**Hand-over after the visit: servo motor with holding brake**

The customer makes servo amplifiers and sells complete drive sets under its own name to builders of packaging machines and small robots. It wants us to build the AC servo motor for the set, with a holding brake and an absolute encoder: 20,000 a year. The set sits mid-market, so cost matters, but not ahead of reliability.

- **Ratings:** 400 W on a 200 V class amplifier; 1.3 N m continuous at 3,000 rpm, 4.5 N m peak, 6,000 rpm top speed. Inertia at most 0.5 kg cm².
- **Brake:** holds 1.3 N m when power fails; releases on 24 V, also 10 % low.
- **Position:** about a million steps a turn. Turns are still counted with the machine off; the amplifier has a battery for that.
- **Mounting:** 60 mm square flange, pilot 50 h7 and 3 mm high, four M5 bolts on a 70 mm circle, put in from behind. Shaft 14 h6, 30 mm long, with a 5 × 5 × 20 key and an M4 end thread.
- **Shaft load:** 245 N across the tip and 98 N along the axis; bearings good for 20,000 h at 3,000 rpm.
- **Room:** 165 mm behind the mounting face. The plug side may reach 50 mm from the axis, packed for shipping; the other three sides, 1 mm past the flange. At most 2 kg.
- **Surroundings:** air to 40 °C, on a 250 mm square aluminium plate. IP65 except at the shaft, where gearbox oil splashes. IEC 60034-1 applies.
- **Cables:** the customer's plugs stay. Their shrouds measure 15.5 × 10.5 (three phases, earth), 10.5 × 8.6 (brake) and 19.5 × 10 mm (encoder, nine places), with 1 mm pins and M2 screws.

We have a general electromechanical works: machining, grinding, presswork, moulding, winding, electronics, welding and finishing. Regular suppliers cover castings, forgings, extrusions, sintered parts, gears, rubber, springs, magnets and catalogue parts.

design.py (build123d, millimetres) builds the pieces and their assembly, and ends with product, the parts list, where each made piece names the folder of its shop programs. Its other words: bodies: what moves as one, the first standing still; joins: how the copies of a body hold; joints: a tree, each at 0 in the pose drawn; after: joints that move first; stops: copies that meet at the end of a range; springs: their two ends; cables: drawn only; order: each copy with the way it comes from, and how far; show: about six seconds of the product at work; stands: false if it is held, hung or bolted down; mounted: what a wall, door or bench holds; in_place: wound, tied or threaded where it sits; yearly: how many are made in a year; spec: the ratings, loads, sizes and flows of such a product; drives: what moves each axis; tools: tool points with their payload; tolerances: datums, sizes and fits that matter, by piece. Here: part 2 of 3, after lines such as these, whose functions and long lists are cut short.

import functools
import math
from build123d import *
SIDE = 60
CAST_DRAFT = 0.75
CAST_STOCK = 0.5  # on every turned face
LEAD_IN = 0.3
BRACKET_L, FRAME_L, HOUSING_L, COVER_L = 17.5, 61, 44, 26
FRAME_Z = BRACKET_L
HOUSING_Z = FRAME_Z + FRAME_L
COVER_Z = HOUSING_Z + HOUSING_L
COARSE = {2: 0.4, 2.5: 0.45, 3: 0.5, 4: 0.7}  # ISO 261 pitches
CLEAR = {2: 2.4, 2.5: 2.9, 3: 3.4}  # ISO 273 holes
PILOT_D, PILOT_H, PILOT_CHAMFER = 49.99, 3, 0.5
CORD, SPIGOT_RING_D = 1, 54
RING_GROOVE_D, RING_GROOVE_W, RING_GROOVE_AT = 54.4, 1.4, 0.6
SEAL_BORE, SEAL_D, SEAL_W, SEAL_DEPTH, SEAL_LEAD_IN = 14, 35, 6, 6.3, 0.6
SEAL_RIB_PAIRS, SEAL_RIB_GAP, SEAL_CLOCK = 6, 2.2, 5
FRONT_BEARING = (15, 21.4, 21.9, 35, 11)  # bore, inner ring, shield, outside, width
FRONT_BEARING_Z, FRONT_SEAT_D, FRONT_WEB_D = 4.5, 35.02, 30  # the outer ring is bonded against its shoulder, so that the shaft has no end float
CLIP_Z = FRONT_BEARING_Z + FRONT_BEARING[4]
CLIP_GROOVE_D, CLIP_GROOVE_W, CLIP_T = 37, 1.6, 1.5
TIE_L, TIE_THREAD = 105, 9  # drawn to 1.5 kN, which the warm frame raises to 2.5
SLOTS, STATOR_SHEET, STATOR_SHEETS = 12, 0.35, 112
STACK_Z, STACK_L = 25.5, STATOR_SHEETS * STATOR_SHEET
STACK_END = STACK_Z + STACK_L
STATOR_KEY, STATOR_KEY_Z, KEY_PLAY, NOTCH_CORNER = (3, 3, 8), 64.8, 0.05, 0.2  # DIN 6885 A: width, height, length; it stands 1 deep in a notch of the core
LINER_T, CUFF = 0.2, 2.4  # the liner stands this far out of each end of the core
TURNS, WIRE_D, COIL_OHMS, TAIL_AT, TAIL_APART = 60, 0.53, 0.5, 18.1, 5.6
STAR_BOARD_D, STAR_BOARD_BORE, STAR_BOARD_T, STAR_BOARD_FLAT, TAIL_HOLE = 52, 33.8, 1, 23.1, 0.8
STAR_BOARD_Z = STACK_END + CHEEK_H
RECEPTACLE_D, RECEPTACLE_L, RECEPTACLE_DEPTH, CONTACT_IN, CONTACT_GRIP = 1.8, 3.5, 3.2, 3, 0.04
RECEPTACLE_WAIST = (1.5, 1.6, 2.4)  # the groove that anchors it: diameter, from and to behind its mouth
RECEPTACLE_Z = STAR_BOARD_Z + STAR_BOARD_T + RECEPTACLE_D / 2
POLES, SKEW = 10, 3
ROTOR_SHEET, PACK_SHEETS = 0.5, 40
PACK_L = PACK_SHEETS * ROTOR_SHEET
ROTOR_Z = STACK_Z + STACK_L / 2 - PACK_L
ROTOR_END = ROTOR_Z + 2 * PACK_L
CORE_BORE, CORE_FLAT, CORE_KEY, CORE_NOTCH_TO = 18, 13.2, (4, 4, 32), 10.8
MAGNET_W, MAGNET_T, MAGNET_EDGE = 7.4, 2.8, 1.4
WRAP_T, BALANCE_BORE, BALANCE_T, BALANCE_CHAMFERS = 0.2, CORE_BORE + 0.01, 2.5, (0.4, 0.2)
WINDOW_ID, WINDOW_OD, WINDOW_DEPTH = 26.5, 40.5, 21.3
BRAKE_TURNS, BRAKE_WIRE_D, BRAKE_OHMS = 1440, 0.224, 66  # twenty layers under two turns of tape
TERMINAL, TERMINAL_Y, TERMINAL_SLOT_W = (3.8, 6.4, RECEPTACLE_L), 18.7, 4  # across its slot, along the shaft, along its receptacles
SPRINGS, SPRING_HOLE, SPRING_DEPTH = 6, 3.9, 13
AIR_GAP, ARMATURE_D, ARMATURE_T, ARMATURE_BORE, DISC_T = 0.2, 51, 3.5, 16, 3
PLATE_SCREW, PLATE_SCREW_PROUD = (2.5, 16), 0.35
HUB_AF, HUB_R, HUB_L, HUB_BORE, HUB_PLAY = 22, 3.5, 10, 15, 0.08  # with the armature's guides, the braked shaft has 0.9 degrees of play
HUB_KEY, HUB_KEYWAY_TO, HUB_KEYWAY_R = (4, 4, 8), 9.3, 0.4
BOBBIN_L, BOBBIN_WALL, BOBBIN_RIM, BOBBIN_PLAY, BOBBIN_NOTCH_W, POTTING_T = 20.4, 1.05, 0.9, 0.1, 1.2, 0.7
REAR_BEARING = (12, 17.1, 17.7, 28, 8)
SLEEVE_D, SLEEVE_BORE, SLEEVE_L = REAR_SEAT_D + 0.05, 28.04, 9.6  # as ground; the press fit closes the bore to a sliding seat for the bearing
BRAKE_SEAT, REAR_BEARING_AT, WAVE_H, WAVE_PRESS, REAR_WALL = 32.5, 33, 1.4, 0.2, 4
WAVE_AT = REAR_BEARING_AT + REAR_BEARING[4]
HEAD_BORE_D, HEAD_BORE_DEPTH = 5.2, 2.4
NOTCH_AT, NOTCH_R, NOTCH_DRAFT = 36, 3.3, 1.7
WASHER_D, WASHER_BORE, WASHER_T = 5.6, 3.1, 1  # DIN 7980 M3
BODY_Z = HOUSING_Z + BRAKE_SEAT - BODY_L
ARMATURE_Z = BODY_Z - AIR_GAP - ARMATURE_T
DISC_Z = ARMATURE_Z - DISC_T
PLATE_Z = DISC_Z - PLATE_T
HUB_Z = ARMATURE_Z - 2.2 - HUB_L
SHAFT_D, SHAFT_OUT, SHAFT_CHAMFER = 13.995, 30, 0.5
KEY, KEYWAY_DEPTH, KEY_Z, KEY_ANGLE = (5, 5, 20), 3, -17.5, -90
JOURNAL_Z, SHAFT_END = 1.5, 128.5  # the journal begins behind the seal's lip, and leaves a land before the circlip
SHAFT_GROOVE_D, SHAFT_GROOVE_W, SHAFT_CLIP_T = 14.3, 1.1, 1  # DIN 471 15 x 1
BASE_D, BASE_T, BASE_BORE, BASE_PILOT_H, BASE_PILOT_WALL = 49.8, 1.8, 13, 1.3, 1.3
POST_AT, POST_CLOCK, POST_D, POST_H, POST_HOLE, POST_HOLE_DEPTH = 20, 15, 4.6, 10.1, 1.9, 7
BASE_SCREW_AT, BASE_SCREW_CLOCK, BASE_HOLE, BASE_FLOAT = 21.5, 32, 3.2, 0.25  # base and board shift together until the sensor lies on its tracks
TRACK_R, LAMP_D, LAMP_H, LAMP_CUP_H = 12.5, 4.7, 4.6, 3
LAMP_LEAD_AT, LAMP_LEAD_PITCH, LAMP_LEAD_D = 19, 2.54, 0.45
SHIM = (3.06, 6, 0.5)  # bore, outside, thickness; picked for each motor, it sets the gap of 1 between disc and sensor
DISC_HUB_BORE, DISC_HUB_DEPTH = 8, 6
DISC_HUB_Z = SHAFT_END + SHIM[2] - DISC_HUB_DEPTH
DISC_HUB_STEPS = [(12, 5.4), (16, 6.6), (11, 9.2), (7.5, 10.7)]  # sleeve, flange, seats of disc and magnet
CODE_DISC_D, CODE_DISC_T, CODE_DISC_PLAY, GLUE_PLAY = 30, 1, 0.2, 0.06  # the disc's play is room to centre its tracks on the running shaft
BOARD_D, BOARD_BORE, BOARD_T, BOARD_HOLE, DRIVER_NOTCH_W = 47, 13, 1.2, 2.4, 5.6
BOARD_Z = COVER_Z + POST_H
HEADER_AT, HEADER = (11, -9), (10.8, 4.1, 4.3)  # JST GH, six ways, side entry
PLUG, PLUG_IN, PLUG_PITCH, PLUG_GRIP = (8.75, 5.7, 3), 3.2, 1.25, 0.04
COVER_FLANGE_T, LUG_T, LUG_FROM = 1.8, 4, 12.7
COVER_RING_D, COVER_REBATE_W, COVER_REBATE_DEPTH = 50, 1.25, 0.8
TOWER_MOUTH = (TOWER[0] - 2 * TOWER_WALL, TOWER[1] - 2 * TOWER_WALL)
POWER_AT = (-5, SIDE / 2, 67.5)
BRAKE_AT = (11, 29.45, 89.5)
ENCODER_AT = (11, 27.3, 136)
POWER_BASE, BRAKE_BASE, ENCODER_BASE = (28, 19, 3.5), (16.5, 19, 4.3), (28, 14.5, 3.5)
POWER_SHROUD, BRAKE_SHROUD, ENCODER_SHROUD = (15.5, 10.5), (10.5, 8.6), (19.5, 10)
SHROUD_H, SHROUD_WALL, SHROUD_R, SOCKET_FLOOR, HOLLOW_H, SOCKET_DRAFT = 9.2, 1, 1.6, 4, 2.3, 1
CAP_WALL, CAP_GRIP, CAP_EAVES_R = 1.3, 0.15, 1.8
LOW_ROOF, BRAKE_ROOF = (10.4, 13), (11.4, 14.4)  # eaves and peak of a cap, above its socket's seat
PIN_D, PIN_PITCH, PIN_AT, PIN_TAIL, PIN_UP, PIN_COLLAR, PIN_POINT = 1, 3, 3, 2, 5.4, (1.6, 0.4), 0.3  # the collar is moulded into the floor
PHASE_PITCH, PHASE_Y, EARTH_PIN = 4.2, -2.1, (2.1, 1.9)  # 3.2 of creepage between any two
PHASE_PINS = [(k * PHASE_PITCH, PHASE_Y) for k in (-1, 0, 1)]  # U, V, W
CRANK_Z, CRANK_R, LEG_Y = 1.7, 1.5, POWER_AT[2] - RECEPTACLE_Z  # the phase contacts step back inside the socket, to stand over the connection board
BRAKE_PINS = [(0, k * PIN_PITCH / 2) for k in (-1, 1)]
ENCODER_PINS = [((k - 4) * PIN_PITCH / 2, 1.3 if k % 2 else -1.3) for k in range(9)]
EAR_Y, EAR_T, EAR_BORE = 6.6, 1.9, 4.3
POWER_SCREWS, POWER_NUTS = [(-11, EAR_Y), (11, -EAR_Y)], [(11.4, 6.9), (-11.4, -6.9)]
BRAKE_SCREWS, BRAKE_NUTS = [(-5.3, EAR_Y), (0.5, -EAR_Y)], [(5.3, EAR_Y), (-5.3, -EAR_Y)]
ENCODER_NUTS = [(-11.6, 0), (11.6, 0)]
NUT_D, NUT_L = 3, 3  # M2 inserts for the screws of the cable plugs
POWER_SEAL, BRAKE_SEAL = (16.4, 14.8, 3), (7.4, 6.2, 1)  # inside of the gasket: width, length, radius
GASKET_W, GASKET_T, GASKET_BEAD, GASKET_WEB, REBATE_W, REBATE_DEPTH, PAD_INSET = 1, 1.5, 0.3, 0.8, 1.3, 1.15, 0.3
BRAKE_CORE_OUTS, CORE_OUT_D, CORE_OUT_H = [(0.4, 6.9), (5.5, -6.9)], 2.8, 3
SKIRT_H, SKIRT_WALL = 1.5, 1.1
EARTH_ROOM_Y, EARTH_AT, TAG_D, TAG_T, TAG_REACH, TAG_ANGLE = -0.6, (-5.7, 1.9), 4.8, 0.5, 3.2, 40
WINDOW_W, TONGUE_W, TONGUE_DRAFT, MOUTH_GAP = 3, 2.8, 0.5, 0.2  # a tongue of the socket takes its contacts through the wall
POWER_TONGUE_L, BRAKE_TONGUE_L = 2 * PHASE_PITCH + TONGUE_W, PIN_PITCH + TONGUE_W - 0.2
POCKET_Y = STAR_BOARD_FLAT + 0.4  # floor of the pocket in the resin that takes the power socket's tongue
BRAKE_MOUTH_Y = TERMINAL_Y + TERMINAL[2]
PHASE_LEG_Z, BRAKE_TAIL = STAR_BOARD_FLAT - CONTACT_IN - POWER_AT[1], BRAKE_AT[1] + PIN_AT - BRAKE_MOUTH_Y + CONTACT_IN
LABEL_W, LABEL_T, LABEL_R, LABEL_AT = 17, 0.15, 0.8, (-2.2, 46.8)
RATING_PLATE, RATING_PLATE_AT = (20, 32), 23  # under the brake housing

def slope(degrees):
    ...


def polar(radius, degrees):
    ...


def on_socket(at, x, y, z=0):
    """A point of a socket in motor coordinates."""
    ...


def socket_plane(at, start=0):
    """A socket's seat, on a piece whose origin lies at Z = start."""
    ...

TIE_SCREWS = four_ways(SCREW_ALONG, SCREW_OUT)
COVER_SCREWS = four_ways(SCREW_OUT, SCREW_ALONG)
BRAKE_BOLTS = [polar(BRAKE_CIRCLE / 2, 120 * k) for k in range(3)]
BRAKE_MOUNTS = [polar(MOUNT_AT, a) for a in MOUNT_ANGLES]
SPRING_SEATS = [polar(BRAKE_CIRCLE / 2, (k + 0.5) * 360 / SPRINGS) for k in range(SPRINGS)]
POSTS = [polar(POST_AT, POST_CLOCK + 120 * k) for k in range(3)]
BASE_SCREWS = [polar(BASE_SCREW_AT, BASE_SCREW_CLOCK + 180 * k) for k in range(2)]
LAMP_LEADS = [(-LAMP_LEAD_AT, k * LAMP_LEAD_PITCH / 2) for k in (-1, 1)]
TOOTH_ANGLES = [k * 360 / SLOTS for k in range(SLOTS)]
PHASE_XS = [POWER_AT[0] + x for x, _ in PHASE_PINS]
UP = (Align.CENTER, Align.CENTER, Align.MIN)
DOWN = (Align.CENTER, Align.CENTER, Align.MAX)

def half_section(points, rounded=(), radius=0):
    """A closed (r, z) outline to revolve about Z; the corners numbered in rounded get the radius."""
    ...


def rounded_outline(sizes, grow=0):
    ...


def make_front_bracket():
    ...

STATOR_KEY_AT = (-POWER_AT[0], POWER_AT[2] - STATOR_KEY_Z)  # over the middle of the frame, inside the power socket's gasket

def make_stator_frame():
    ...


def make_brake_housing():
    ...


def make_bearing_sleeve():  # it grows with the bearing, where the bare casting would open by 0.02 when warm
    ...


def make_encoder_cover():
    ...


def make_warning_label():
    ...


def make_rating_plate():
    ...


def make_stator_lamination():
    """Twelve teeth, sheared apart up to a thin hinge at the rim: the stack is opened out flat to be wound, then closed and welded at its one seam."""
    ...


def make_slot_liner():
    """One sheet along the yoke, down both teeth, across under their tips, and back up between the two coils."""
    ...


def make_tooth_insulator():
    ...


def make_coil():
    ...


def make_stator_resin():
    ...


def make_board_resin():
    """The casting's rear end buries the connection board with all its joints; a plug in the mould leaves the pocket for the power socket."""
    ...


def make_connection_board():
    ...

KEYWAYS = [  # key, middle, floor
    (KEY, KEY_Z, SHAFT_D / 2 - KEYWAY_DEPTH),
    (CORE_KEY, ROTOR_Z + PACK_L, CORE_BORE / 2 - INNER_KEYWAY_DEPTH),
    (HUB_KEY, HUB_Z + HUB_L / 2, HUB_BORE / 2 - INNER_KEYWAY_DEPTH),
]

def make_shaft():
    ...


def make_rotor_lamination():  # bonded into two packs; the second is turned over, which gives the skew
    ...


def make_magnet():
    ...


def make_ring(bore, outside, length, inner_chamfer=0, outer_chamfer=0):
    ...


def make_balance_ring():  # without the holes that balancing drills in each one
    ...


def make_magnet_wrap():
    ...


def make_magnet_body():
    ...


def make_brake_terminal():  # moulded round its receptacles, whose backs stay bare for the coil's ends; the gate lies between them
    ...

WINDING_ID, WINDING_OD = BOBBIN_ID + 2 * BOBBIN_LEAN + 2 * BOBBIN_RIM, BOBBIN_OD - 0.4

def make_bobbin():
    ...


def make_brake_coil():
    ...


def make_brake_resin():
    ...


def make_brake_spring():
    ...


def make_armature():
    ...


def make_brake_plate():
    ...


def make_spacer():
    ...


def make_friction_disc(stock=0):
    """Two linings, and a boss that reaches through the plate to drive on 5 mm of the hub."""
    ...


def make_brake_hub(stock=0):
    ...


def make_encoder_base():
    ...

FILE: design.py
def make_lamp():
    reach, rise, r = LAMP_LEAD_AT - TRACK_R, POST_H - BASE_T + BOARD_T + 0.8, LAMP_D / 2
    with BuildPart() as lamp:
        revolve(half_section([(0, 0), (r, 0), (r, LAMP_H), (0, LAMP_H)], (2,), r - 0.6), Axis.Z)
        for _, y in LAMP_LEADS:
            with BuildLine() as lead:
                FilletPolyline((0, y, 0.5), (-reach, y, 0.5), (-reach, y, rise), radius=1)
            with BuildSketch(Plane((0, y, 0.5), z_dir=(-1, 0, 0))):
                Circle(LAMP_LEAD_D / 2)
            sweep(path=lead.wire())
    return lamp.part


def disc_hub_profile():
    (sleeve, z1), (flange, z2), (disc, z3), (magnet, z4), c = *DISC_HUB_STEPS, LEAD_IN
    return [(sleeve / 2 - c, 0), (sleeve / 2, c), (sleeve / 2, z1), (flange / 2, z1), (flange / 2, z2), (disc / 2, z2), (disc / 2, z3 - c), (disc / 2 - c, z3), (magnet / 2, z3), (magnet / 2, z4 - c), (magnet / 2 - c, z4)]


def make_disc_hub():
    bore, floor, top = DISC_HUB_BORE / 2, DISC_HUB_DEPTH, DISC_HUB_STEPS[-1][1]
    with BuildPart() as hub:
        revolve(half_section([*disc_hub_profile(), (CLEAR[3] / 2, top), (CLEAR[3] / 2, floor), (bore, floor), (bore, LEAD_IN), (bore + LEAD_IN, 0)]), Axis.Z)
    return hub.part


def make_code_disc():
    return make_ring(DISC_HUB_STEPS[2][0] + CODE_DISC_PLAY, CODE_DISC_D, CODE_DISC_T)


def make_turn_magnet():
    return make_ring(DISC_HUB_STEPS[3][0] + GLUE_PLAY, DISC_HUB_STEPS[2][0], DISC_HUB_STEPS[3][1] - DISC_HUB_STEPS[2][1])


def encoder_board_outline():
    with BuildSketch() as outline:
        Circle(BOARD_D / 2)
        Circle(BOARD_BORE / 2, mode=Mode.SUBTRACT)
        with PolarLocations(BASE_SCREW_AT + DRIVER_NOTCH_W / 2, 2, BASE_SCREW_CLOCK):  # a driver reaches the base's screws while the sensor is read
            SlotCenterToCenter(DRIVER_NOTCH_W, DRIVER_NOTCH_W, mode=Mode.SUBTRACT)
    return outline.sketch


def make_encoder_board():
    with BuildPart() as board:
        extrude(encoder_board_outline(), BOARD_T)
        with Locations(*POSTS):
            Hole(BOARD_HOLE / 2)
        with Locations(*LAMP_LEADS):
            Hole(TAIL_HOLE / 2)
    return board.part


def plug_outline(play=0):
    """The plug seen along its leads, with the rib that keys it."""
    with BuildSketch(Plane.XZ) as outline:
        with Locations((0, HEADER[2] / 2 - 0.2)):
            Rectangle(PLUG[0] + play, PLUG[2] + play)
            with Locations((0, 0.5)):
                Rectangle(PLUG[0] / 3 + play, PLUG[2] + play)
    return outline.sketch


PLUG_Y = HEADER[1] / 2 - PLUG_IN


def make_header():
    with BuildPart() as header:
        Box(*HEADER, align=UP)
        extrude(Pos(0, PLUG_Y) * plug_outline(-PLUG_GRIP), PLUG_IN, dir=(0, 1, 0), mode=Mode.SUBTRACT)
    return header.part


def make_plug():
    with BuildPart() as plug:
        extrude(Pos(0, PLUG_Y) * plug_outline(), PLUG[1], dir=(0, 1, 0))
    return plug.part


# ---------------------------------------------------------------- sockets


def socket_body(base, shroud, nuts):
    """A base, and a keyed shroud round the contacts."""
    inside = [size - 2 * SHROUD_WALL - 0.2 for size in shroud]
    with BuildPart() as socket:
        with BuildSketch():
            RectangleRounded(*base[:2], 1)
        extrude(amount=base[2], taper=SOCKET_DRAFT)
        with BuildSketch(Plane.XY.offset(base[2])):
            RectangleRounded(*shroud, SHROUD_R)
        extrude(amount=SHROUD_H - base[2], taper=SOCKET_DRAFT)
        with BuildSketch(Plane.XY.offset(SHROUD_H)):
            RectangleRounded(*inside, SHROUD_R / 2)
            with Locations((-inside[0] / 4, inside[1] / 2)):
                Rectangle(1, 1.6, mode=Mode.SUBTRACT)
        extrude(amount=SOCKET_FLOOR - SHROUD_H, taper=SOCKET_DRAFT, mode=Mode.SUBTRACT)
        with Locations(*nuts):
            Cylinder(NUT_D / 2, base[2], align=UP, mode=Mode.SUBTRACT)
    return socket.part


def screwed_socket(base, shroud, nuts, seal, screws):
    """A socket with a groove for its gasket, and two screws."""
    with BuildPart() as socket:
        add(socket_body(base, shroud, nuts))
        with BuildSketch():
            add(rounded_outline(seal, REBATE_W))
            add(rounded_outline(seal, -PAD_INSET), mode=Mode.SUBTRACT)
        extrude(amount=REBATE_DEPTH, mode=Mode.SUBTRACT)
        with Locations(*[(x, y, base[2]) for x, y in screws]):
            CounterBoreHole(CLEAR[2] / 2, EAR_BORE / 2, base[2] - EAR_T)
    return socket.part


def earth_room():
    """The hollow under the power socket's front half; nothing in it is live."""
    with BuildPart() as room:
        with BuildSketch():
            add(rounded_outline(POWER_SEAL))
            with Locations((0, EARTH_ROOM_Y)):
                Rectangle(*POWER_BASE[:2], align=(Align.CENTER, Align.MAX), mode=Mode.SUBTRACT)
        extrude(amount=HOLLOW_H, taper=SOCKET_DRAFT)
    return room.part


def power_contacts():
    return [*[Pos(x, y) * make_phase_contact() for x, y in PHASE_PINS], Pos(*EARTH_PIN, PIN_AT) * make_contact_pin()]


def make_power_socket():
    with BuildPart() as socket:
        add(screwed_socket(POWER_BASE, POWER_SHROUD, POWER_NUTS, POWER_SEAL, POWER_SCREWS))
        add(earth_room(), mode=Mode.SUBTRACT)
        with BuildSketch():
            with Locations((0, LEG_Y)):
                SlotOverall(POWER_TONGUE_L, TONGUE_W)
        extrude(amount=POCKET_Y + MOUTH_GAP - POWER_AT[1], taper=TONGUE_DRAFT)
        add(power_contacts(), mode=Mode.SUBTRACT)
    return socket.part


def brake_contacts():
    return [Pos(x, y, PIN_AT) * make_brake_contact() for x, y in BRAKE_PINS]


def make_brake_socket():
    with BuildPart() as socket:
        add(screwed_socket(BRAKE_BASE, BRAKE_SHROUD, BRAKE_NUTS, BRAKE_SEAL, BRAKE_SCREWS))
        with Locations(*BRAKE_CORE_OUTS):
            Cone(CORE_OUT_D / 2, CORE_OUT_D / 2 - 0.1, CORE_OUT_H, align=UP, mode=Mode.SUBTRACT)
        x, y = BRAKE_SCREWS[0]
        with Locations((x + EAR_BORE / 2 + 0.2, y - EAR_BORE / 2 - 0.05, EAR_T)):  # the front screw stands on an open ear
            Box(2 * EAR_BORE, 2 * EAR_BORE, BRAKE_BASE[2] - EAR_T, align=(Align.MAX, Align.MIN, Align.MIN), mode=Mode.SUBTRACT)
        with BuildSketch():
            SlotOverall(BRAKE_TONGUE_L, TONGUE_W, rotation=90)
        extrude(amount=BRAKE_MOUTH_Y + MOUTH_GAP - BRAKE_AT[1], taper=TONGUE_DRAFT)
        add(brake_contacts(), mode=Mode.SUBTRACT)
    return socket.part


ENCODER_HOLLOW = (TOWER_MOUTH[0] - 2 * SKIRT_WALL, TOWER_MOUTH[1] - 2 * SKIRT_WALL, 0.5)


def encoder_contacts():
    return [Pos(x, y, PIN_AT) * make_contact_pin() for x, y in ENCODER_PINS]


def make_encoder_socket():
    with BuildPart() as socket:
        add(socket_body(ENCODER_BASE, ENCODER_SHROUD, ENCODER_NUTS))
        extrude(rounded_outline(ENCODER_HOLLOW), HOLLOW_H, taper=SOCKET_DRAFT, mode=Mode.SUBTRACT)
        with BuildSketch():  # the skirt that is welded into the cover's tower
            RectangleRounded(*TOWER_MOUTH, 1.5)
        extrude(amount=-SKIRT_H, taper=SOCKET_DRAFT)
        extrude(rounded_outline(ENCODER_HOLLOW), -SKIRT_H, mode=Mode.SUBTRACT)
        add(encoder_contacts(), mode=Mode.SUBTRACT)
    return socket.part


def cap_form(base, shroud, roof, grow, lower):
    """A box with a pyramid roof, grow wider than a shroud and lower than a cap; its rim lies at z = 0."""
    eaves, peak = [height - lower - base[2] for height in roof]
    with BuildPart() as form:
        for z, out in ((0, grow), (eaves, grow - eaves * slope(SOCKET_DRAFT))):
            with BuildSketch(Plane.XY.offset(z)):
                RectangleRounded(shroud[0] + 2 * out, shroud[1] + 2 * out, SHROUD_R + out)
        with BuildSketch(Plane.XY.offset(peak)):
            RectangleRounded(1.2, 1.2, 0.4)
        loft(ruled=True)
        if not lower:
            fillet(form.edges().filter_by_position(Axis.Z, eaves - 0.01, eaves + 0.01), CAP_EAVES_R)
    return form.part


def shipping_cap(base, shroud, roof):
    with BuildPart() as cap:
        add(cap_form(base, shroud, roof, CAP_WALL, 0))
        add(cap_form(base, shroud, roof, -CAP_GRIP, CAP_WALL - 0.15), mode=Mode.SUBTRACT)
    return cap.part


def make_power_cap():
    return shipping_cap(POWER_BASE, POWER_SHROUD, LOW_ROOF)


def make_brake_cap():
    return shipping_cap(BRAKE_BASE, BRAKE_SHROUD, BRAKE_ROOF)


def make_encoder_cap():
    return shipping_cap(ENCODER_BASE, ENCODER_SHROUD, LOW_ROOF)


def socket_gasket(seal):
    with BuildPart() as gasket:
        with BuildSketch():
            add(rounded_outline(seal, GASKET_W + 0.1))
            add(rounded_outline(seal, 0.1), mode=Mode.SUBTRACT)
        extrude(amount=GASKET_T)
        chamfer(gasket.faces().sort_by(Axis.Z)[-1].edges(), GASKET_BEAD)
    return gasket.part


def make_power_gasket():
    with BuildPart() as gasket:
        add(socket_gasket(POWER_SEAL))
        with BuildSketch():  # a web covers the stator's key and carries the earth lead
            with Locations((EARTH_AT[0] + TAG_D, EARTH_ROOM_Y + PAD_INSET)):
                Rectangle(*POWER_SEAL[:2], align=(Align.MIN, Align.MIN))
            add(rounded_outline(POWER_SEAL, GASKET_W / 2), mode=Mode.INTERSECT)
        extrude(amount=GASKET_WEB)
    return gasket.part


def make_brake_gasket():
    return socket_gasket(BRAKE_SEAL)


def pin_profile(tail):
    r, collar, t, c = PIN_D / 2, PIN_COLLAR[0] / 2, PIN_COLLAR[1], PIN_POINT
    return [(0, -tail), (r - c, -tail), (r, c - tail), (r, 0), (collar, 0), (collar, t), (r, t), (r, PIN_UP - c), (r - c, PIN_UP), (0, PIN_UP)]


def make_contact_pin():
    with BuildPart() as pin:
        revolve(half_section(pin_profile(PIN_TAIL)), Axis.Z)
    return pin.part


def make_brake_contact():
    with BuildPart() as pin:
        revolve(half_section(pin_profile(BRAKE_TAIL)), Axis.Z)
    return pin.part


def make_phase_contact():
    top, step = PIN_AT + PIN_UP, LEG_Y - PHASE_Y
    with BuildPart() as contact:
        with BuildLine() as path:
            FilletPolyline((0, 0, top), (0, 0, CRANK_Z), (0, step, CRANK_Z), (0, step, PHASE_LEG_Z), radius=CRANK_R)
        with BuildSketch(Plane.XY.offset(top)):
            Circle(PIN_D / 2)
        sweep(path=path.wire())
        ends = contact.edges().filter_by(GeomType.CIRCLE).sort_by(Axis.Z)
        chamfer([ends[0], ends[-1]], PIN_POINT)
    return contact.part


# ---------------------------------------------------------------- standard parts


def make_oil_seal():
    """The open side, with the garter spring and the ribs, lies at z = 0 and faces the gearbox."""
    shaft, rim, w = SEAL_BORE / 2, SEAL_D / 2, SEAL_W
    case = [(rim - 1.9, 0), (rim - 0.3, 0), (rim + 0.04, 0.4), (rim + 0.04, w - 0.6), (rim - 0.4, w), (shaft + 1.3, w)]
    lip = [(shaft + 1.2, w - 1.7), (shaft - 0.1, 1.6), (shaft + 1.3, 0.3), (shaft + 2.4, 0.3), (shaft + 2.8, 0.8), (shaft + 2.8, 1.3), (shaft + 2, 2.8), (shaft + 2.6, w - 1.7), (rim - 2.1, w - 1.7)]
    with BuildPart() as seal:
        revolve(half_section(case + lip), Axis.Z)
        with Locations((0, 0, 2)):
            Torus(shaft + 2.6, 0.5)
        with PolarLocations(rim - 3.7, SEAL_RIB_PAIRS):
            with Locations(*[(0, k * SEAL_RIB_GAP / 2, w - 1) for k in (-1, 1)]):
                Box(3.8, 0.6, 2.6, align=DOWN)
    return seal.part


def make_inner_ring(bearing):
    return make_ring(bearing[0], bearing[1], bearing[4])


def make_outer_ring(bearing):
    return make_ring(bearing[2], bearing[3], bearing[4], 0, 0.3)


def make_o_ring(bore):
    with BuildPart() as ring:
        Torus((bore + CORD) / 2, CORD / 2)
    return ring.part


def make_bore_circlip():
    outer, width, lug, hole, gap = CLIP_GROOVE_D / 2, 3.4, 5.4, 2.5, 6.8
    with BuildPart() as ring:
        with BuildSketch():
            Circle(outer + width)
            with Locations((0, -0.2 * width)):
                Circle(outer - 0.8 * width, mode=Mode.SUBTRACT)
            with Locations((0, -outer)):
                Rectangle(gap + 4 * hole, 2 * lug + 1.5)
            Circle(outer, mode=Mode.INTERSECT)
            Rectangle(gap, 2 * outer, align=(Align.CENTER, Align.MAX), mode=Mode.SUBTRACT)
            with Locations(*[(k * (gap / 2 + hole), 4 - outer) for k in (-1, 1)]):
                Circle(hole / 2, mode=Mode.SUBTRACT)
        extrude(amount=CLIP_T)
    return ring.part


def make_shaft_circlip():
    inner, width, lug, hole, gap = SHAFT_GROOVE_D / 2, 2.2, 3.6, 1.7, 3.4
    with BuildPart() as ring:
        with BuildSketch():
            with Locations((0, 0.2 * width)):
                Circle(inner + 0.8 * width)
            Rectangle(gap + 4 * hole, inner + lug, align=(Align.CENTER, Align.MAX))
            Circle(inner + lug, mode=Mode.INTERSECT)
            Circle(inner, mode=Mode.SUBTRACT)
            Rectangle(gap, 2 * inner, align=(Align.CENTER, Align.MAX), mode=Mode.SUBTRACT)
            with Locations(*[(k * gap, -inner - 1.2) for k in (-1, 1)]):
                Circle(hole / 2, mode=Mode.SUBTRACT)
        extrude(amount=SHAFT_CLIP_T)
    return ring.part


def make_wave_washer():
    outside, bore, sheet = 27.6, 23, 0.3
    wave = (WAVE_H + WAVE_PRESS - sheet) / 2
    edges = [Edge.make_spline([(*polar(d / 2, a), wave + wave * math.cos(math.radians(3 * a))) for a in range(0, 360, 10)], periodic=True) for d in (bore, outside)]
    with BuildPart() as washer:
        extrude(Face.make_surface_from_curves(*edges), amount=sheet, dir=(0, 0, 1))
    return washer.part


def make_key(width, height, length):
    with BuildPart() as key:
        with BuildSketch():
            SlotOverall(length, width)
        extrude(amount=height)
        chamfer(key.faces().sort_by(Axis.Z)[0].edges() + key.faces().sort_by(Axis.Z)[-1].edges(), 0.25)
    return key.part


PAN_HEADS = {2: (4, 1.6), 2.2: (4.2, 1.8), 2.5: (5, 2.1), 3: (5.6, 2.4)}


def make_pan_screw(size, length):
    (across, high), r = PAN_HEADS[size], size / 2
    with BuildPart() as screw:
        revolve(half_section([(0, -length), (0.76 * r, -length), (r, 0.24 * r - length), (r, 0), (across / 2, 0), (across / 2, high), (0, high)], (5,), 0.55 * high), Axis.Z)
        with BuildSketch(Plane.XY.offset(high)):
            Rectangle(size, size / 5)
            Rectangle(size / 5, size)
        extrude(amount=-0.6 * high, mode=Mode.SUBTRACT)
    return screw.part


def make_countersunk_screw(size, length):
    across, high, r = 1.88 * size, 0.6 * size, size / 2
    rim = high - across / 2 + r
    with BuildPart() as screw:
        revolve(half_section([(0, -length), (0.76 * r, -length), (r, 0.24 * r - length), (r, -high), (across / 2, -rim), (across / 2, 0), (0, 0)]), Axis.Z)
        with BuildSketch():
            Rectangle(size, size / 5)
            Rectangle(size / 5, size)
        extrude(amount=-0.7 * high, mode=Mode.SUBTRACT)
    return screw.part


def make_receptacle():
    r, bore, c = RECEPTACLE_D / 2, (PIN_D - CONTACT_GRIP) / 2, 0.25
    waist, near, far = RECEPTACLE_WAIST
    with BuildPart() as receptacle:
        revolve(half_section([(0, -RECEPTACLE_L), (r, -RECEPTACLE_L), (r, -far), (waist / 2, -far), (waist / 2, -near), (r, -near), (r, 0), (bore + c, 0), (bore, -c), (bore, -RECEPTACLE_DEPTH), (0, -RECEPTACLE_DEPTH)]), Axis.Z)
    return receptacle.part


def make_button_screw(size, length):
    across, high = 1.88 * size, 0.52 * size
    with BuildPart() as screw:
        revolve(half_section([(0, -length), (size / 2, -length), (size / 2, 0), (across / 2, 0), (across / 2, high), (0, high)], (4,), 0.8 * high), Axis.Z)
        with BuildSketch(Plane.XY.offset(high)):
            RegularPolygon(0.3 * size, 6, major_radius=False)
        extrude(amount=-0.7 * high, mode=Mode.SUBTRACT)
    return screw.part


def make_insert():
    with BuildPart() as insert:
        Cylinder(NUT_D / 2, NUT_L, align=DOWN)
        Hole(2 / 2)
    return insert.part


def make_earth_tag():
    with BuildPart() as tag:
        with BuildSketch():
            Circle(TAG_D / 2)
            Rectangle(TAG_REACH + 0.8, 1.6, align=(Align.MIN, Align.CENTER))
            Circle(2.7 / 2, mode=Mode.SUBTRACT)
        extrude(amount=TAG_T)
    return tag.part


# ---------------------------------------------------------------- assembly

MOTOR = Plane((0, 0, SIDE / 2), x_dir=(0, 0, -1), z_dir=(1, 0, 0))
FLIP = Rot(180, 0, 0)


def outward(point):
    """A place in motor coordinates that faces the way the sockets do."""
    return MOTOR.location * socket_plane(point).location


POWER, BRAKE, ENCODER = [outward(at) for at in (POWER_AT, BRAKE_AT, ENCODER_AT)]
SOCKETS = [(POWER, POWER_BASE, POWER_NUTS), (BRAKE, BRAKE_BASE, BRAKE_NUTS), (ENCODER, ENCODER_BASE, ENCODER_NUTS)]
MAGNET_ANGLES = [(row, KEY_ANGLE + (0.5 - row) * SKEW + k * 360 / POLES) for row in range(2) for k in range(POLES)]
MOUTHS = [*[(x, STAR_BOARD_FLAT, RECEPTACLE_Z) for x in PHASE_XS], *[(BRAKE_AT[0] + x, BRAKE_MOUTH_Y, BRAKE_AT[2] - y) for x, y in BRAKE_PINS]]  # of the receptacles


def at(z, angle=0, xy=(0, 0)):
    """A place on the shaft's axis, or beside it."""
    return MOTOR.location * Pos(0, 0, z) * Rot(0, 0, angle) * Pos(*xy)


def in_keyway(middle, floor):
    return at(middle, KEY_ANGLE) * Plane((floor, 0, 0), x_dir=(0, 0, 1), z_dir=(1, 0, 0)).location


if __name__ == "__main__":
    stator_sheet, rotor_sheet, liner, magnet = make_stator_lamination(), make_rotor_lamination(), make_slot_liner(), make_magnet()
    balance_ring, spring, spacer, pin, insert, insulator = make_balance_ring(), make_brake_spring(), make_spacer(), make_contact_pin(), make_insert(), make_tooth_insulator()
    phase_contact, brake_contact, receptacle, shaft_circlip = make_phase_contact(), make_brake_contact(), make_receptacle(), make_shaft_circlip()
    spigot_ring, washer = make_o_ring(RING_GROOVE_D), make_ring(WASHER_BORE, WASHER_D, WASHER_T)
    tie_screw, m3x10, m3x12, mount_screw, m2x4 = [make_pan_screw(*size) for size in ((3, TIE_L), (3, 10), (3, 12), (2.5, 16), (2, 4))]
    plate_screw, base_screw, board_screw = make_countersunk_screw(*PLATE_SCREW), make_pan_screw(2.5, 5), make_pan_screw(2.2, 6.5)
    ring_at, bobbin_z = RING_GROOVE_AT + RING_GROOVE_W / 2, BODY_Z + WINDOW_DEPTH - BOBBIN_L
    terminal_angle = math.degrees(math.atan2(TERMINAL_Y, BRAKE_AT[0]))
    assembly = Compound(children=[
        at(0) * make_front_bracket(),  # Front bracket-1
        at(FRAME_Z) * make_stator_frame(),  # Stator frame-1
        at(HOUSING_Z) * make_brake_housing(),  # Brake housing-1
        at(COVER_Z) * make_encoder_cover(),  # Encoder cover-1
        at(0, KEY_ANGLE) * make_shaft(),  # Shaft-1
        in_keyway(*KEYWAYS[0][1:]) * make_key(*KEY),  # Key-1
        at(-PILOT_H, SEAL_CLOCK) * make_oil_seal(),  # Oil seal-1
        at(FRONT_BEARING_Z) * make_inner_ring(FRONT_BEARING),  # Front bearing inner ring-1
        at(FRONT_BEARING_Z) * make_outer_ring(FRONT_BEARING),  # Front bearing outer ring-1
        at(CLIP_Z) * make_bore_circlip(),  # Bore circlip-1
        *[at(z, KEY_ANGLE) * shaft_circlip for z in (FRONT_BEARING_Z - SHAFT_CLIP_T, HUB_Z + HUB_L)],  # Shaft circlip
        at(HOUSING_Z + REAR_BEARING_AT) * make_inner_ring(REAR_BEARING),  # Rear bearing inner ring-1
        at(HOUSING_Z + REAR_BEARING_AT) * make_outer_ring(REAR_BEARING),  # Rear bearing outer ring-1
        at(HOUSING_Z + WAVE_AT + WAVE_H - SLEEVE_L) * make_bearing_sleeve(),  # Bearing sleeve-1
        at(HOUSING_Z + WAVE_AT - WAVE_PRESS / 2) * make_wave_washer(),  # Wave washer-1
        *[at(z) * spigot_ring for z in (FRAME_Z + ring_at, HOUSING_Z - ring_at)],  # Spigot O-ring
        *[at(HOUSING_Z + NOTCH_AT, 0, xy) * washer for xy in TIE_SCREWS],  # Spring washer
        *[at(HOUSING_Z + NOTCH_AT + WASHER_T, 0, xy) * tie_screw for xy in TIE_SCREWS],  # Tie screw
        *[at(STACK_Z + k * STATOR_SHEET) * stator_sheet for k in range(STATOR_SHEETS)],  # Stator lamination
        POWER * Pos(*STATOR_KEY_AT, -STATOR_KEY[1]) * Rot(0, 0, 90) * make_key(*STATOR_KEY),  # Stator key-1
        *[at(STACK_Z - CUFF, a + 180 / SLOTS) * liner for a in TOOTH_ANGLES],  # Slot liner
        *[at(z, a) * turn * insulator for z, turn in ((STACK_Z, FLIP), (STACK_END, Rot())) for a in TOOTH_ANGLES],  # Tooth insulator
        *[at(STACK_Z + STACK_L / 2, a) * make_coil() for a in TOOTH_ANGLES],  # Coil
        at(STACK_Z) * FLIP * make_stator_resin(),  # Stator resin-1
        at(STACK_END) * make_board_resin(),  # Board resin-1
        at(STAR_BOARD_Z) * make_connection_board(),  # Connection board-1
        *[outward(mouth) * receptacle for mouth in MOUTHS],  # Receptacle
        in_keyway(*KEYWAYS[1][1:]) * make_key(*CORE_KEY),  # Core key-1
        *[at(ROTOR_Z + k * ROTOR_SHEET, KEY_ANGLE) * rotor_sheet for k in range(PACK_SHEETS)],  # Rotor lamination
        *[at(ROTOR_Z + PACK_L + (k + 1) * ROTOR_SHEET, KEY_ANGLE) * FLIP * rotor_sheet for k in range(PACK_SHEETS)],  # Rotor lamination
        *[at(ROTOR_Z + row * PACK_L, a, (CORE_FLAT, 0)) * magnet for row, a in MAGNET_ANGLES],  # Magnet
        *[at(z) * balance_ring for z in (ROTOR_Z - BALANCE_T, ROTOR_END)],  # Balance ring
        at(ROTOR_Z - BALANCE_T + 0.5) * make_magnet_wrap(),  # Magnet wrap-1
        in_keyway(*KEYWAYS[2][1:]) * make_key(*HUB_KEY),  # Hub key-1
        at(HUB_Z, KEY_ANGLE) * make_brake_hub(),  # Brake hub-1
        at(DISC_Z, KEY_ANGLE + 45) * make_friction_disc(),  # Friction disc-1
        at(BODY_Z) * make_magnet_body(),  # Magnet body-1
        at(bobbin_z, terminal_angle) * make_bobbin(),  # Bobbin-1
        at(bobbin_z + BOBBIN_WALL) * make_brake_coil(),  # Brake coil-1
        at(bobbin_z - POTTING_T) * make_brake_resin(),  # Brake resin-1
        outward((BRAKE_AT[0], TERMINAL_Y, BRAKE_AT[2])) * make_brake_terminal(),  # Brake terminal-1
        *[at(BODY_Z - AIR_GAP, 0, xy) * spring for xy in SPRING_SEATS],  # Brake spring
        at(ARMATURE_Z) * make_armature(),  # Armature-1
        *[at(DISC_Z, 0, xy) * spacer for xy in BRAKE_BOLTS],  # Spacer
        at(PLATE_Z) * make_brake_plate(),  # Brake plate-1
        *[at(PLATE_Z - PLATE_SCREW_PROUD, 0, xy) * FLIP * plate_screw for xy in BRAKE_BOLTS],  # Plate screw
        *[at(COVER_Z - HEAD_BORE_DEPTH, 0, xy) * mount_screw for xy in BRAKE_MOUNTS],  # Brake screw

        at(COVER_Z) * make_encoder_base(),  # Encoder base-1
        *[at(COVER_Z + BASE_T, 0, xy) * base_screw for xy in BASE_SCREWS],  # Base screw
        at(COVER_Z + BASE_T, 0, (-TRACK_R, 0)) * make_lamp(),  # Encoder lamp-1
        at(SHAFT_END) * make_ring(*SHIM),  # Shim-1
        at(DISC_HUB_Z) * make_disc_hub(),  # Disc hub-1
        at(DISC_HUB_Z + DISC_HUB_STEPS[1][1]) * make_code_disc(),  # Code disc-1
        at(DISC_HUB_Z + DISC_HUB_STEPS[2][1]) * make_turn_magnet(),  # Turn magnet-1
        at(DISC_HUB_Z + DISC_HUB_STEPS[3][1]) * m3x10,  # Hub screw-1
        at(BOARD_Z) * make_encoder_board(),  # Encoder board-1
        *[at(BOARD_Z + BOARD_T, 0, xy) * board_screw for xy in POSTS],  # Board screw
        at(BOARD_Z + BOARD_T, 0, HEADER_AT) * make_header(),  # Board header-1
        at(BOARD_Z + BOARD_T, 0, HEADER_AT) * make_plug(),  # Lead plug-1
        at(COVER_Z + COVER_REBATE_DEPTH / 2) * make_o_ring(COVER_RING_D),  # Cover O-ring-1
        *[at(COVER_Z + LUG_T, 0, xy) * washer for xy in COVER_SCREWS],  # Spring washer
        *[at(COVER_Z + LUG_T + WASHER_T, 0, xy) * m3x12 for xy in COVER_SCREWS],  # Cover screw
        POWER * make_power_socket(),  # Power socket-1
        BRAKE * make_brake_socket(),  # Brake socket-1
        ENCODER * make_encoder_socket(),  # Encoder socket-1
        POWER * make_power_gasket(),  # Power gasket-1
        BRAKE * make_brake_gasket(),  # Brake gasket-1
        *[POWER * Pos(x, y) * phase_contact for x, y in PHASE_PINS],  # Phase contact
        *[BRAKE * Pos(x, y, PIN_AT) * brake_contact for x, y in BRAKE_PINS],  # Brake contact
        *[seat * Pos(x, y, PIN_AT) * pin for seat, pins in ((POWER, [EARTH_PIN]), (ENCODER, ENCODER_PINS)) for x, y in pins],  # Contact pin
        *[seat * Pos(x, y, base[2]) * insert for seat, base, nuts in SOCKETS for x, y in nuts],  # Plug insert
        *[seat * Pos(x, y, EAR_T) * m2x4 for seat, screws in ((POWER, POWER_SCREWS), (BRAKE, BRAKE_SCREWS)) for x, y in screws],  # Socket screw
        POWER * Pos(*EARTH_AT) * Rot(0, 0, TAG_ANGLE) * make_earth_tag(),  # Earth tag-1
        POWER * Pos(*EARTH_AT, TAG_T) * make_button_screw(2.5, 4),  # Earth screw-1
        POWER * Pos(0, 0, POWER_BASE[2]) * make_power_cap(),  # Power cap-1
        BRAKE * Pos(0, 0, BRAKE_BASE[2]) * make_brake_cap(),  # Brake cap-1
        ENCODER * Pos(0, 0, ENCODER_BASE[2]) * make_encoder_cap(),  # Encoder cap-1
        Pos(LABEL_AT[1], LABEL_AT[0], SIDE) * make_warning_label(),  # Warning label-1
        at(HOUSING_Z - CAST_STOCK, 0, (SIDE / 2, 0)) * Rot(0, 90 - CAST_DRAFT, 0) * Pos(-RATING_PLATE_AT, 0) * make_rating_plate(),  # Rating plate-1
    ])


def copies(name, count, first=1):
    return [f"{name}-{k}" for k in range(first, first + count)]


def spot(x, y, z):
    """A point in motor coordinates, as the product stands."""
    return [round(v, 3) for v in MOTOR.from_local_coords((x, y, z))]


def way(x, y, z):
    return [round(v, 3) for v in (MOTOR.x_dir * x + MOTOR.y_dir * y + MOTOR.z_dir * z).normalized()]


REAR, FRONT, OUT = way(0, 0, 1), way(0, 0, -1), way(0, 1, 0)


def put(names, direction, travel):
    return {"put": [names] if isinstance(names, str) else names, "from": direction, "travel": travel}


def stacked(sheets):
    return [{"put": sheets[:1]}, *[put(sheet, REAR, 5) for sheet in sheets[1:]]]


def lead(d, colour, *points):
    return {"d": d, "finish": f"{colour} plastic", "through": [["stator", spot(*point), way(*direction)] for point, direction in points]}


def earth_lead():
    """From the tag once round the earth room, to lie against the tail of the earth pin."""
    (x, y), loop, high, reach = (3.9, 3.4), 3.3, GASKET_WEB + 0.65, polar(TAG_REACH, TAG_ANGLE)
    last = math.degrees(math.atan2(EARTH_PIN[1] - y, EARTH_PIN[0] - x))
    start = (on_socket(POWER_AT, EARTH_AT[0] + reach[0], EARTH_AT[1] + reach[1], TAG_T + 0.55), (reach[0], 0.4, -reach[1]))
    return lead(1.1, "green", start, *[(on_socket(POWER_AT, x + u, y + v, high), (v, 0, u)) for u, v in (polar(loop, a) for a in (90, 0, -90, last))])


def coil_tail(x, mouth, z):
    """One sleeved end of the brake's winding, to the back of its receptacle."""
    winding = math.sqrt((WINDING_OD / 2) ** 2 - x**2)
    return lead(0.6, "yellow", ((x, winding, z), (0, 1, 0)), ((x, mouth - RECEPTACLE_L, z), (0, 1, 0)))


def encoder_lead(k, pin, colour):
    x, y, z = HEADER_AT[0] + (2.5 - k) * PLUG_PITCH, HEADER_AT[1] + PLUG_Y + PLUG[1], BOARD_Z + BOARD_T + HEADER[2] / 2 - 0.2
    end, radius = on_socket(ENCODER_AT, *pin, PIN_AT - PIN_TAIL), 17 - 0.9 * k
    turn = [((*polar(radius, angle), z + rise), (*polar(1, angle + 90), 0)) for angle, rise in ((90, 2), (180, 4.5), (270, 7), (360, 7))]
    return lead(0.7, colour, ((x, y, z), (0, 1, 0)), *turn, ((end[0], end[1] - 8, end[2] + 1), (0, 1, -0.3)), (end, (0, 1, 0)))


STATOR_STACK = copies("Stator lamination", STATOR_SHEETS)
ROTOR_PACKS = [copies("Rotor lamination", PACK_SHEETS, 1 + k * PACK_SHEETS) for k in range(2)]
ROTOR_STACK = ROTOR_PACKS[0] + ROTOR_PACKS[1]
COILS, LINERS, INSULATORS, MAGNETS = copies("Coil", SLOTS), copies("Slot liner", SLOTS), copies("Tooth insulator", 2 * SLOTS), copies("Magnet", 2 * POLES)
RESINS, PHASE_RECEPTACLES, BRAKE_RECEPTACLES = ["Stator resin-1", "Board resin-1"], copies("Receptacle", 3), copies("Receptacle", 2, 4)
SOCKET_PARTS = [("Power socket-1", [*copies("Phase contact", 3), "Contact pin-1"], copies("Plug insert", 2)),
                ("Brake socket-1", copies("Brake contact", 2), copies("Plug insert", 2, 3)),
                ("Encoder socket-1", copies("Contact pin", 9, 2), copies("Plug insert", 2, 5))]
LOCKED_SCREWS = {"Stator frame-1": copies("Socket screw", 2), "Brake housing-1": copies("Socket screw", 2, 3) + copies("Base screw", 2),
                 "Magnet body-1": copies("Plate screw", 3) + copies("Brake screw", 3), "Shaft-1": ["Hub screw-1"]}
BLACK_PAINT, BLACK_PLASTIC = "#1b1b1d paint", "#1c1e22 plastic"


def made(name, material, finish, **more):
    return {name: {"folder": name.lower().replace(" ", "_"), "material": material, "finish": finish, **more}}


def bought(name, what, material, finish, grams, **more):
    return {name: {"bought": what, "material": material, "finish": finish, "grams": grams, **more}}


product = {
    "name": "AC servo motor, 400 W, with brake and oil seal",
    "yearly": 20000,
    "pieces": {
        **made("Front bracket", "aluminium A380", "aluminium"),
        **made("Stator frame", "aluminium 6063-T6", "#2b2b2c paint"),
        **made("Brake housing", "aluminium A380", BLACK_PAINT),
        **made("Bearing sleeve", "mild steel S235", "bright steel"),
        **made("Encoder cover", "PBT-GF30 V0", "#262b31 plastic"),
        **made("Shaft", "steel C45", "bright steel"),
        **made("Stator lamination", "electrical steel M270-35A", "steel"),
        **made("Tooth insulator", "PBT-GF30 V0", "white plastic"),
        **made("Connection board", "FR4", "green plastic"),
        **made("Rotor lamination", "electrical steel M400-50A", "steel"),
        **made("Balance ring", "brass C360", "brass"),
        **made("Brake hub", "sintered steel", "steel"),
        **made("Friction disc", "bakelite", "#6b4a2b plastic"),  # a phenolic friction compound with fibre and fillers
        **made("Magnet body", "cold-heading steel C10C", "blackened steel"),  # annealed after forging, to be magnetically soft
        **made("Brake terminal", "PBT-GF30 V0", "white plastic"),
        **made("Bobbin", "PBT-GF30 V0", "white plastic"),
        **made("Brake spring", "spring steel", "steel"),
        **made("Armature", "mild steel S235", "blackened steel"),
        **made("Spacer", "cold-heading steel C10C", "blackened steel"),
        **made("Brake plate", "mild steel S235", "blackened steel"),
        **made("Encoder base", "PPS-GF40", "#3a3128 plastic"),
        **made("Disc hub", "aluminium 6061-T6", "aluminium"),
        **made("Encoder board", "FR4", "green plastic"),
        **made("Power socket", "PBT-GF30 V0", BLACK_PLASTIC),
        **made("Brake socket", "PBT-GF30 V0", BLACK_PLASTIC),
        **made("Encoder socket", "PBT-GF30 V0", BLACK_PLASTIC),
        **made("Contact pin", "brass C260", "gold"),
        **made("Phase contact", "brass C260", "gold"),
        **made("Brake contact", "brass C260", "gold"),
        **made("Power gasket", "rubber FKM", "black rubber"),
        **made("Brake gasket", "rubber FKM", "black rubber"),
        **made("Power cap", "LDPE", "#101012 plastic", flexible=True),
        **made("Brake cap", "LDPE", "#101012 plastic", flexible=True),
        **made("Encoder cap", "LDPE", "#101012 plastic", flexible=True),
        **made("Warning label", "PET", "#e6d81e plastic"),
        **made("Rating plate", "PET", "#c9ccd0 plastic"),
        **bought("Coil", f"enamelled copper wire {WIRE_D} mm, class F, {TURNS} turns, {COIL_OHMS} ohms", "copper", "copper", 12.8),
        **bought("Slot liner", f"creased slot liner of polyester film faced with aramid paper, {LINER_T} mm, class F", "PET", "#e8e2cf plastic", 0.42),
        **bought("Brake coil", f"enamelled copper wire {BRAKE_WIRE_D} mm, grade 1, class F, {BRAKE_TURNS} turns, {BRAKE_OHMS} ohms, 24 V 8.7 W", "copper", "copper", 54),
        **bought("Stator resin", "epoxy casting resin, class F", "epoxy", "#5a4632 plastic", 3.5),
        **bought("Board resin", "epoxy casting resin, class F", "epoxy", "#5a4632 plastic", 11.7),
        **bought("Brake resin", "epoxy casting resin, class F", "epoxy", "#5a4632 plastic", 0.8),
        **bought("Receptacle", "pin receptacle for 1 mm pins, closed end, beryllium copper clip, gold-plated, 11 A", "brass", "gold", 0.05),
        **bought("Magnet", f"sintered NdFeB N45SH magnet, crowned, {PACK_L:g} x {MAGNET_W} x {MAGNET_T}", "NdFeB", "nickel", 2.6),
        **bought("Magnet wrap", "glass-fibre tape in epoxy, 0.2 mm", "glass fibre", "#d9d4b8 plastic", 1.5),
        **bought("Oil seal", f"rotary shaft seal {SEAL_BORE} x {SEAL_D} x {SEAL_W}, type A, FKM, moulded to order", "rubber FKM", "black rubber", 8),
        **bought("Bore circlip", "bore circlip DIN 472 35 x 1.5, groove 37 x 1.6", "spring steel", "blackened spring steel", 3.3),
        **bought("Shaft circlip", "shaft circlip DIN 471 15 x 1, groove 14.3 x 1.1", "spring steel", "blackened spring steel", 0.7),
        **bought("Wave washer", "wave spring washer for bearing 6001, 27.6 x 23 x 0.3, free height 2.4, 40 N at 1.4", "spring steel", "bright steel", 0.43, flexible=True),
        **bought("Key", "parallel key DIN6885 A 5 x 5 x 20, steel C45", "steel C45", "bright steel", 3.7),
        **bought("Hub key", "parallel key DIN6885 A 4 x 4 x 8, steel C45", "steel C45", "bright steel", 0.9),
        **bought("Core key", "parallel key DIN6885 A 4 x 4 x 32, steel C45", "steel C45", "bright steel", 3.9),
        **bought("Stator key", "parallel key DIN6885 A 3 x 3 x 8, steel C45", "steel C45", "bright steel", 0.5),
        **bought("Shim", "shim ring DIN 988 3 x 6 x 0.5, picked from 0.1 to 1", "steel", "bright steel", 0.08),
        **bought("Plate screw", "countersunk screw ISO 7046 M2.5 x 16, cross recess, class 8.8", "steel", "zinc steel", 0.65,
                 threads=[{"male": True, "d": PLATE_SCREW[0], "pitch": COARSE[2.5], "from": [0, 0, -PLATE_SCREW[1]], "to": [0, 0, -0.6 * PLATE_SCREW[0]]}]),
        **bought("Tie screw", f"through bolt M3 x {TIE_L}, pan head, cross recess, class 10.9", "steel", "zinc steel", 6,
                 threads=[{"male": True, "d": 3, "pitch": COARSE[3], "from": [0, 0, -TIE_L], "to": [0, 0, 18 - TIE_L]}]),
        **bought("Spring washer", "spring washer DIN 7980 M3", "spring steel", "zinc steel", 0.1),
        **bought("Encoder lamp", "infrared LED 850 nm 20 mA with lens, leads formed", "plastic", "clear", 0.3),
        **bought("Code disc", "chrome-on-glass absolute code disc 30 x 11 x 1", "glass", "clear", 1.5),
        **bought("Turn magnet", "ring magnet 11 x 7.5 x 1.5, magnetised across", "NdFeB", "nickel", 0.5),
        **bought("Board header", "JST GH header SM06B-GHS-TB, 6 ways, 1 A", "PA6", "#e9e4d4 plastic", 0.2),
        **bought("Lead plug", "JST GH plug GHR-06V-S, keyed, 6 ways, 1 A", "PA6", "white plastic", 0.1),
        **bought("Earth tag", "shakeproof solder tag M2.5, toothed, tinned brass", "brass", "tin", 0.06),
        "Front bearing inner ring": {"bought": "BEARING 6202"},
        "Front bearing outer ring": {"bought": "BEARING 6202"},
        "Rear bearing inner ring": {"bought": "BEARING 6001"},
        "Rear bearing outer ring": {"bought": "BEARING 6001"},
        "Spigot O-ring": {"bought": f"ORING {SPIGOT_RING_D}x{CORD}"},
        "Cover O-ring": {"bought": f"ORING {COVER_RING_D}x{CORD}"},
        "Cover screw": {"bought": "ISO7045 M3x12"},
        "Hub screw": {"bought": "ISO7045 M3x10"},
        "Brake screw": {"bought": "ISO7045 M2.5x16"},
        "Base screw": {"bought": "ISO7045 M2.5x5"},
        "Board screw": {"bought": "TAPPING 2.2x6.5"},
        "Socket screw": {"bought": "ISO7045 M2x4"},
        "Earth screw": {"bought": "ISO7380 M2.5x4"},
        "Plug insert": {"bought": "INSERT M2x3"},
    },
    "bodies": {
        "stator": [],
        "rotor": ["Shaft-1", "Key-1", "Front bearing inner ring-1", "Rear bearing inner ring-1", *copies("Shaft circlip", 2), "Core key-1", *ROTOR_STACK, *MAGNETS, *copies("Balance ring", 2),
                  "Magnet wrap-1", "Hub key-1", "Brake hub-1", "Shim-1", "Disc hub-1", "Code disc-1", "Turn magnet-1", "Hub screw-1"],
        "armature": ["Armature-1"],
        "disc": ["Friction disc-1"],
    },
    "joins": [
        *[[a, b, "glue"] for stack in (STATOR_STACK, *ROTOR_PACKS) for a, b in zip(stack, stack[1:])],  # bonding varnish, baked
        *[[sheet, "Stator frame-1", "press"] for sheet in STATOR_STACK],  # the frame is shrunk on at 180 C
        *[[insulator, RESINS[k // SLOTS], "glue"] for k, insulator in enumerate(INSULATORS)],
        [RESINS[0], STATOR_STACK[0], "glue"], [RESINS[1], STATOR_STACK[-1], "glue"], [RESINS[1], "Connection board-1", "glue"],
        *[[coil, RESINS[0], "glue"] for coil in COILS],
        *[[liner, coil, "glue"] for liner, coil in zip(LINERS, COILS)],
        *[[name, "Connection board-1", "solder"] for name in COILS + PHASE_RECEPTACLES],
        *[[name, "Shaft-1", "press"] for name in [*ROTOR_STACK, *copies("Balance ring", 2), "Front bearing inner ring-1", "Rear bearing inner ring-1"]],
        ["Key-1", "Shaft-1", "press"], ["Stator key-1", "Stator frame-1", "press"],  # tapped into their N9 keyways, a transition fit
        ["Brake hub-1", "Shaft-1", "glue"], ["Front bearing outer ring-1", "Front bracket-1", "glue"],  # anaerobic retaining compound takes up the play
        ["Bearing sleeve-1", "Brake housing-1", "press"],
        *[[magnet, other, "glue"] for k, magnet in enumerate(MAGNETS) for other in (f"Balance ring-{1 + k // POLES}", "Magnet wrap-1")],
        *[["Magnet wrap-1", ring, "glue"] for ring in copies("Balance ring", 2)],
        ["Oil seal-1", "Front bracket-1", "press"], ["Bore circlip-1", "Front bracket-1", "snap"], *[[clip, "Shaft-1", "snap"] for clip in copies("Shaft circlip", 2)],
        ["Brake coil-1", "Bobbin-1", "linked"], ["Brake resin-1", "Magnet body-1", "glue"], ["Brake resin-1", "Bobbin-1", "glue"],
        ["Brake terminal-1", "Magnet body-1", "glue"], *[["Brake terminal-1", name, "overmould"] for name in BRAKE_RECEPTACLES],
        ["Code disc-1", "Disc hub-1", "glue"], ["Turn magnet-1", "Disc hub-1", "glue"],
        ["Encoder lamp-1", "Encoder base-1", "glue"], ["Encoder lamp-1", "Encoder board-1", "solder"],
        ["Board header-1", "Encoder board-1", "solder"],
        ["Lead plug-1", "Board header-1", "press"],  # it has a thumb latch too
        ["Encoder socket-1", "Encoder cover-1", "weld"],  # ultrasonic
        *[[socket, pin, "overmould"] for socket, pins, _ in SOCKET_PARTS for pin in pins],
        *[[nut, socket, "press"] for socket, _, nuts in SOCKET_PARTS for nut in nuts],  # knurled and set in hot
        *[[f"{name} cap-1", f"{name} socket-1", "press"] for name in ("Power", "Brake", "Encoder")],
        *[[screw, thread, "glue"] for thread, screws in LOCKED_SCREWS.items() for screw in screws],  # anaerobic thread lock, which also seals
        ["Warning label-1", "Stator frame-1", "glue"], ["Rating plate-1", "Brake housing-1", "glue"],
    ],
    "joints": [
        {"name": "shaft", "type": "hinge", "on": "stator", "moves": "rotor", "at": spot(0, 0, FRONT_BEARING_Z), "axis": FRONT, "after": {"brake": AIR_GAP}},
        # The brake coil draws the armature back, and the freed disc floats on its hub.
        {"name": "brake", "type": "slide", "on": "stator", "moves": "armature", "at": spot(0, 0, ARMATURE_Z), "axis": REAR, "range": [0, AIR_GAP]},
        {"name": "disc", "type": "slide", "on": "rotor", "moves": "disc", "at": spot(0, 0, DISC_Z), "axis": REAR, "range": [0, AIR_GAP], "after": {"brake": AIR_GAP}},
    ],
    "stops": [
        {"joint": "brake", "at": 0, "between": ["Armature-1", "Friction disc-1"]},
        {"joint": "brake", "at": AIR_GAP, "between": ["Armature-1", "Magnet body-1"]},
        {"joint": "disc", "at": 0, "between": ["Friction disc-1", "Brake plate-1"]},
        {"joint": "disc", "at": AIR_GAP, "between": ["Friction disc-1", "Armature-1"]},
    ],
    "springs": [{"copy": f"Brake spring-{k + 1}", "from": ["stator", spot(*xy, BODY_Z + SPRING_DEPTH)], "to": ["armature", spot(*xy, BODY_Z - AIR_GAP)]}
                for k, xy in enumerate(SPRING_SEATS)],
    "drives": [
        {"joint": "shaft", "by": ["Coil-1", "Magnet-1"], "rated": 1.3, "peak": 4.5, "speed": 36000, "brake": True},
    ],
    "tools": [{"on": "Shaft-1", "at": spot(0, 0, -SHAFT_OUT), "payload_kg": 25}],  # the rated 245 N across the shaft's end
    # Supply rails, all from the servo amplifier in its own cabinet; the wiring ends at the three sockets.
    #   Motor: three phases, 200 V class, 2.35 A rated, 9.1 A peak; the power socket's three phase contacts plug into receptacles on the potted connection board,
    #     which joins the twelve coils in star. At 6,000 rpm the amplifier weakens the field a little. It guards the winding by a heat model and the encoder's thermistor.
    #   Earth: the power socket's fourth pin, its own lead, tag and screw in the frame; the lead's loop lets the socket stand aside while the screw is tightened.
    #   Brake: 24 V, 0.36 A from the amplifier's brake relay; the brake socket's two contacts plug into the brake's terminal, to which the coil's ends are soldered.
    #   Encoder: 5 V, 0.1 A, a 3.6 V battery, the RS-485 pair and the shield; six encoder pins, six leads, keyed plug, encoder board, which feeds the lamp.
    #     The leads make one turn inside the cover, so that it lifts far enough to reach the plug.
    #   Stop: the machine's stop button takes the amplifier's torque off and opens the brake circuit, so that the springs apply the brake.
    "cables": [
        earth_lead(),
        *[coil_tail(*mouth) for mouth in MOUTHS[3:]],
        *[encoder_lead(k, ENCODER_PINS[6 - k], colour) for k, colour in enumerate(("red", "black", "blue", "white", "orange", "grey"))],
    ],
    "order": [
        {"group": "star board", "steps": [{"put": ["Connection board-1"]}, put(PHASE_RECEPTACLES, REAR, 4)]},
        {"group": "wound core", "steps": [
            *stacked(STATOR_STACK), put(LINERS, REAR, STACK_L + 2 * CUFF), *[put(name, REAR if k >= SLOTS else FRONT, 8) for k, name in enumerate(INSULATORS)],
            {"put": COILS, "in_place": "wound"},  # with the core opened out flat and the liners' flaps unfolded
            put("@star board", REAR, 8), {"put": RESINS, "in_place": "poured"}]},
        *[{"group": socket[:-2].lower(), "steps": [{"put": pins}, put(socket, OUT, 22), put(nuts, OUT, 12)]} for socket, pins, nuts in SOCKET_PARTS],  # moulded round the contacts
        {"group": "stator", "steps": [
            {"put": ["Stator frame-1"]}, put("Stator key-1", OUT, 5), put("@wound core", FRONT, FRAME_L), put("Earth tag-1", OUT, 5), put("Earth screw-1", OUT, 8),
            put("Power gasket-1", OUT, 5), put("@power socket", OUT, 14), put(copies("Socket screw", 2), OUT, 14)]},
        {"group": "brake coil", "steps": [{"put": ["Bobbin-1"]}, {"put": ["Brake coil-1"], "in_place": "wound"}]},
        {"group": "terminal", "steps": [{"put": BRAKE_RECEPTACLES}, put("Brake terminal-1", OUT, 6)]},  # moulded round them
        {"group": "brake", "steps": [
            {"put": ["Magnet body-1"]}, put("@brake coil", FRONT, 23), put("@terminal", FRONT, 10), {"put": ["Brake resin-1"], "in_place": "poured"}, put(copies("Brake spring", SPRINGS), FRONT, 16),
            put(copies("Spacer", 3), FRONT, 10), put("Armature-1", FRONT, 12), put("Friction disc-1", FRONT, 8), put("Brake plate-1", FRONT, 8),
            put(copies("Plate screw", 3), FRONT, 20)]},  # tightened with the disc centred on a mandrel
        *[{"group": name, "steps": stacked(pack)} for name, pack in zip(("front pack", "rear pack"), ROTOR_PACKS)],
        {"group": "rotor", "steps": [
            {"put": ["Shaft-1"]}, put("Balance ring-1", REAR, 110), put("Core key-1", way(*polar(1, KEY_ANGLE), 0), 5), *[put(name, REAR, 110) for name in ("@front pack", "@rear pack", "Balance ring-2")],
            *[put(magnet, way(*polar(1, angle), 0), 6) for magnet, (_, angle) in zip(MAGNETS, MAGNET_ANGLES)], {"put": ["Magnet wrap-1"], "in_place": "wound"},
            put("Hub key-1", way(*polar(1, KEY_ANGLE), 0), 5), put("Brake hub-1", REAR, 62), put("Shaft circlip-2", REAR, 52),
            put("@brake", REAR, 58),  # once the rotor is balanced; in view and without force, it is turned until the disc drops over the hub
            put(["Rear bearing inner ring-1", "Rear bearing outer ring-1"], REAR, 20)]},  # with the shaft standing on an anvil; the bearing keeps the brake on
        {"group": "housing", "steps": [{"put": ["Brake housing-1"]}, put("Bearing sleeve-1", FRONT, 50), put("Wave washer-1", FRONT, 50), put("Spigot O-ring-2", FRONT, 6)]},
        {"group": "board", "steps": [{"put": ["Encoder board-1"]}, put("Board header-1", REAR, 6)]},
        {"group": "cover", "steps": [{"put": ["Encoder cover-1"]}, put("@encoder socket", OUT, 8)]},
        {"put": ["Front bracket-1"]}, put(["Front bearing inner ring-1", "Front bearing outer ring-1"], REAR, 20), put("Bore circlip-1", REAR, 8),
        put("Spigot O-ring-1", REAR, 8), put("@stator", REAR, 8),
        put("@rotor", REAR, 115),  # guided through the stator by a jig and pressed by the shaft's end, with a sleeve through the seal's bore under the bearing's inner ring
        put("Shaft circlip-1", FRONT, 38), put("@housing", REAR, 58),
        put(copies("Spring washer", 4), REAR, 12), put(copies("Tie screw", 4), REAR, 110),  # all spring washers come captive on their screws
        put(copies("Brake screw", 3), REAR, 20),  # the shaft turns the brake until its holes meet the housing's
        put("Brake gasket-1", OUT, 5), put("@brake socket", OUT, 14), put(copies("Socket screw", 2, 3), OUT, 16),
        put("Encoder base-1", REAR, 12), put("Encoder lamp-1", REAR, 12), put("Shim-1", REAR, 8), put("Disc hub-1", REAR, 12), put("Hub screw-1", REAR, 14),
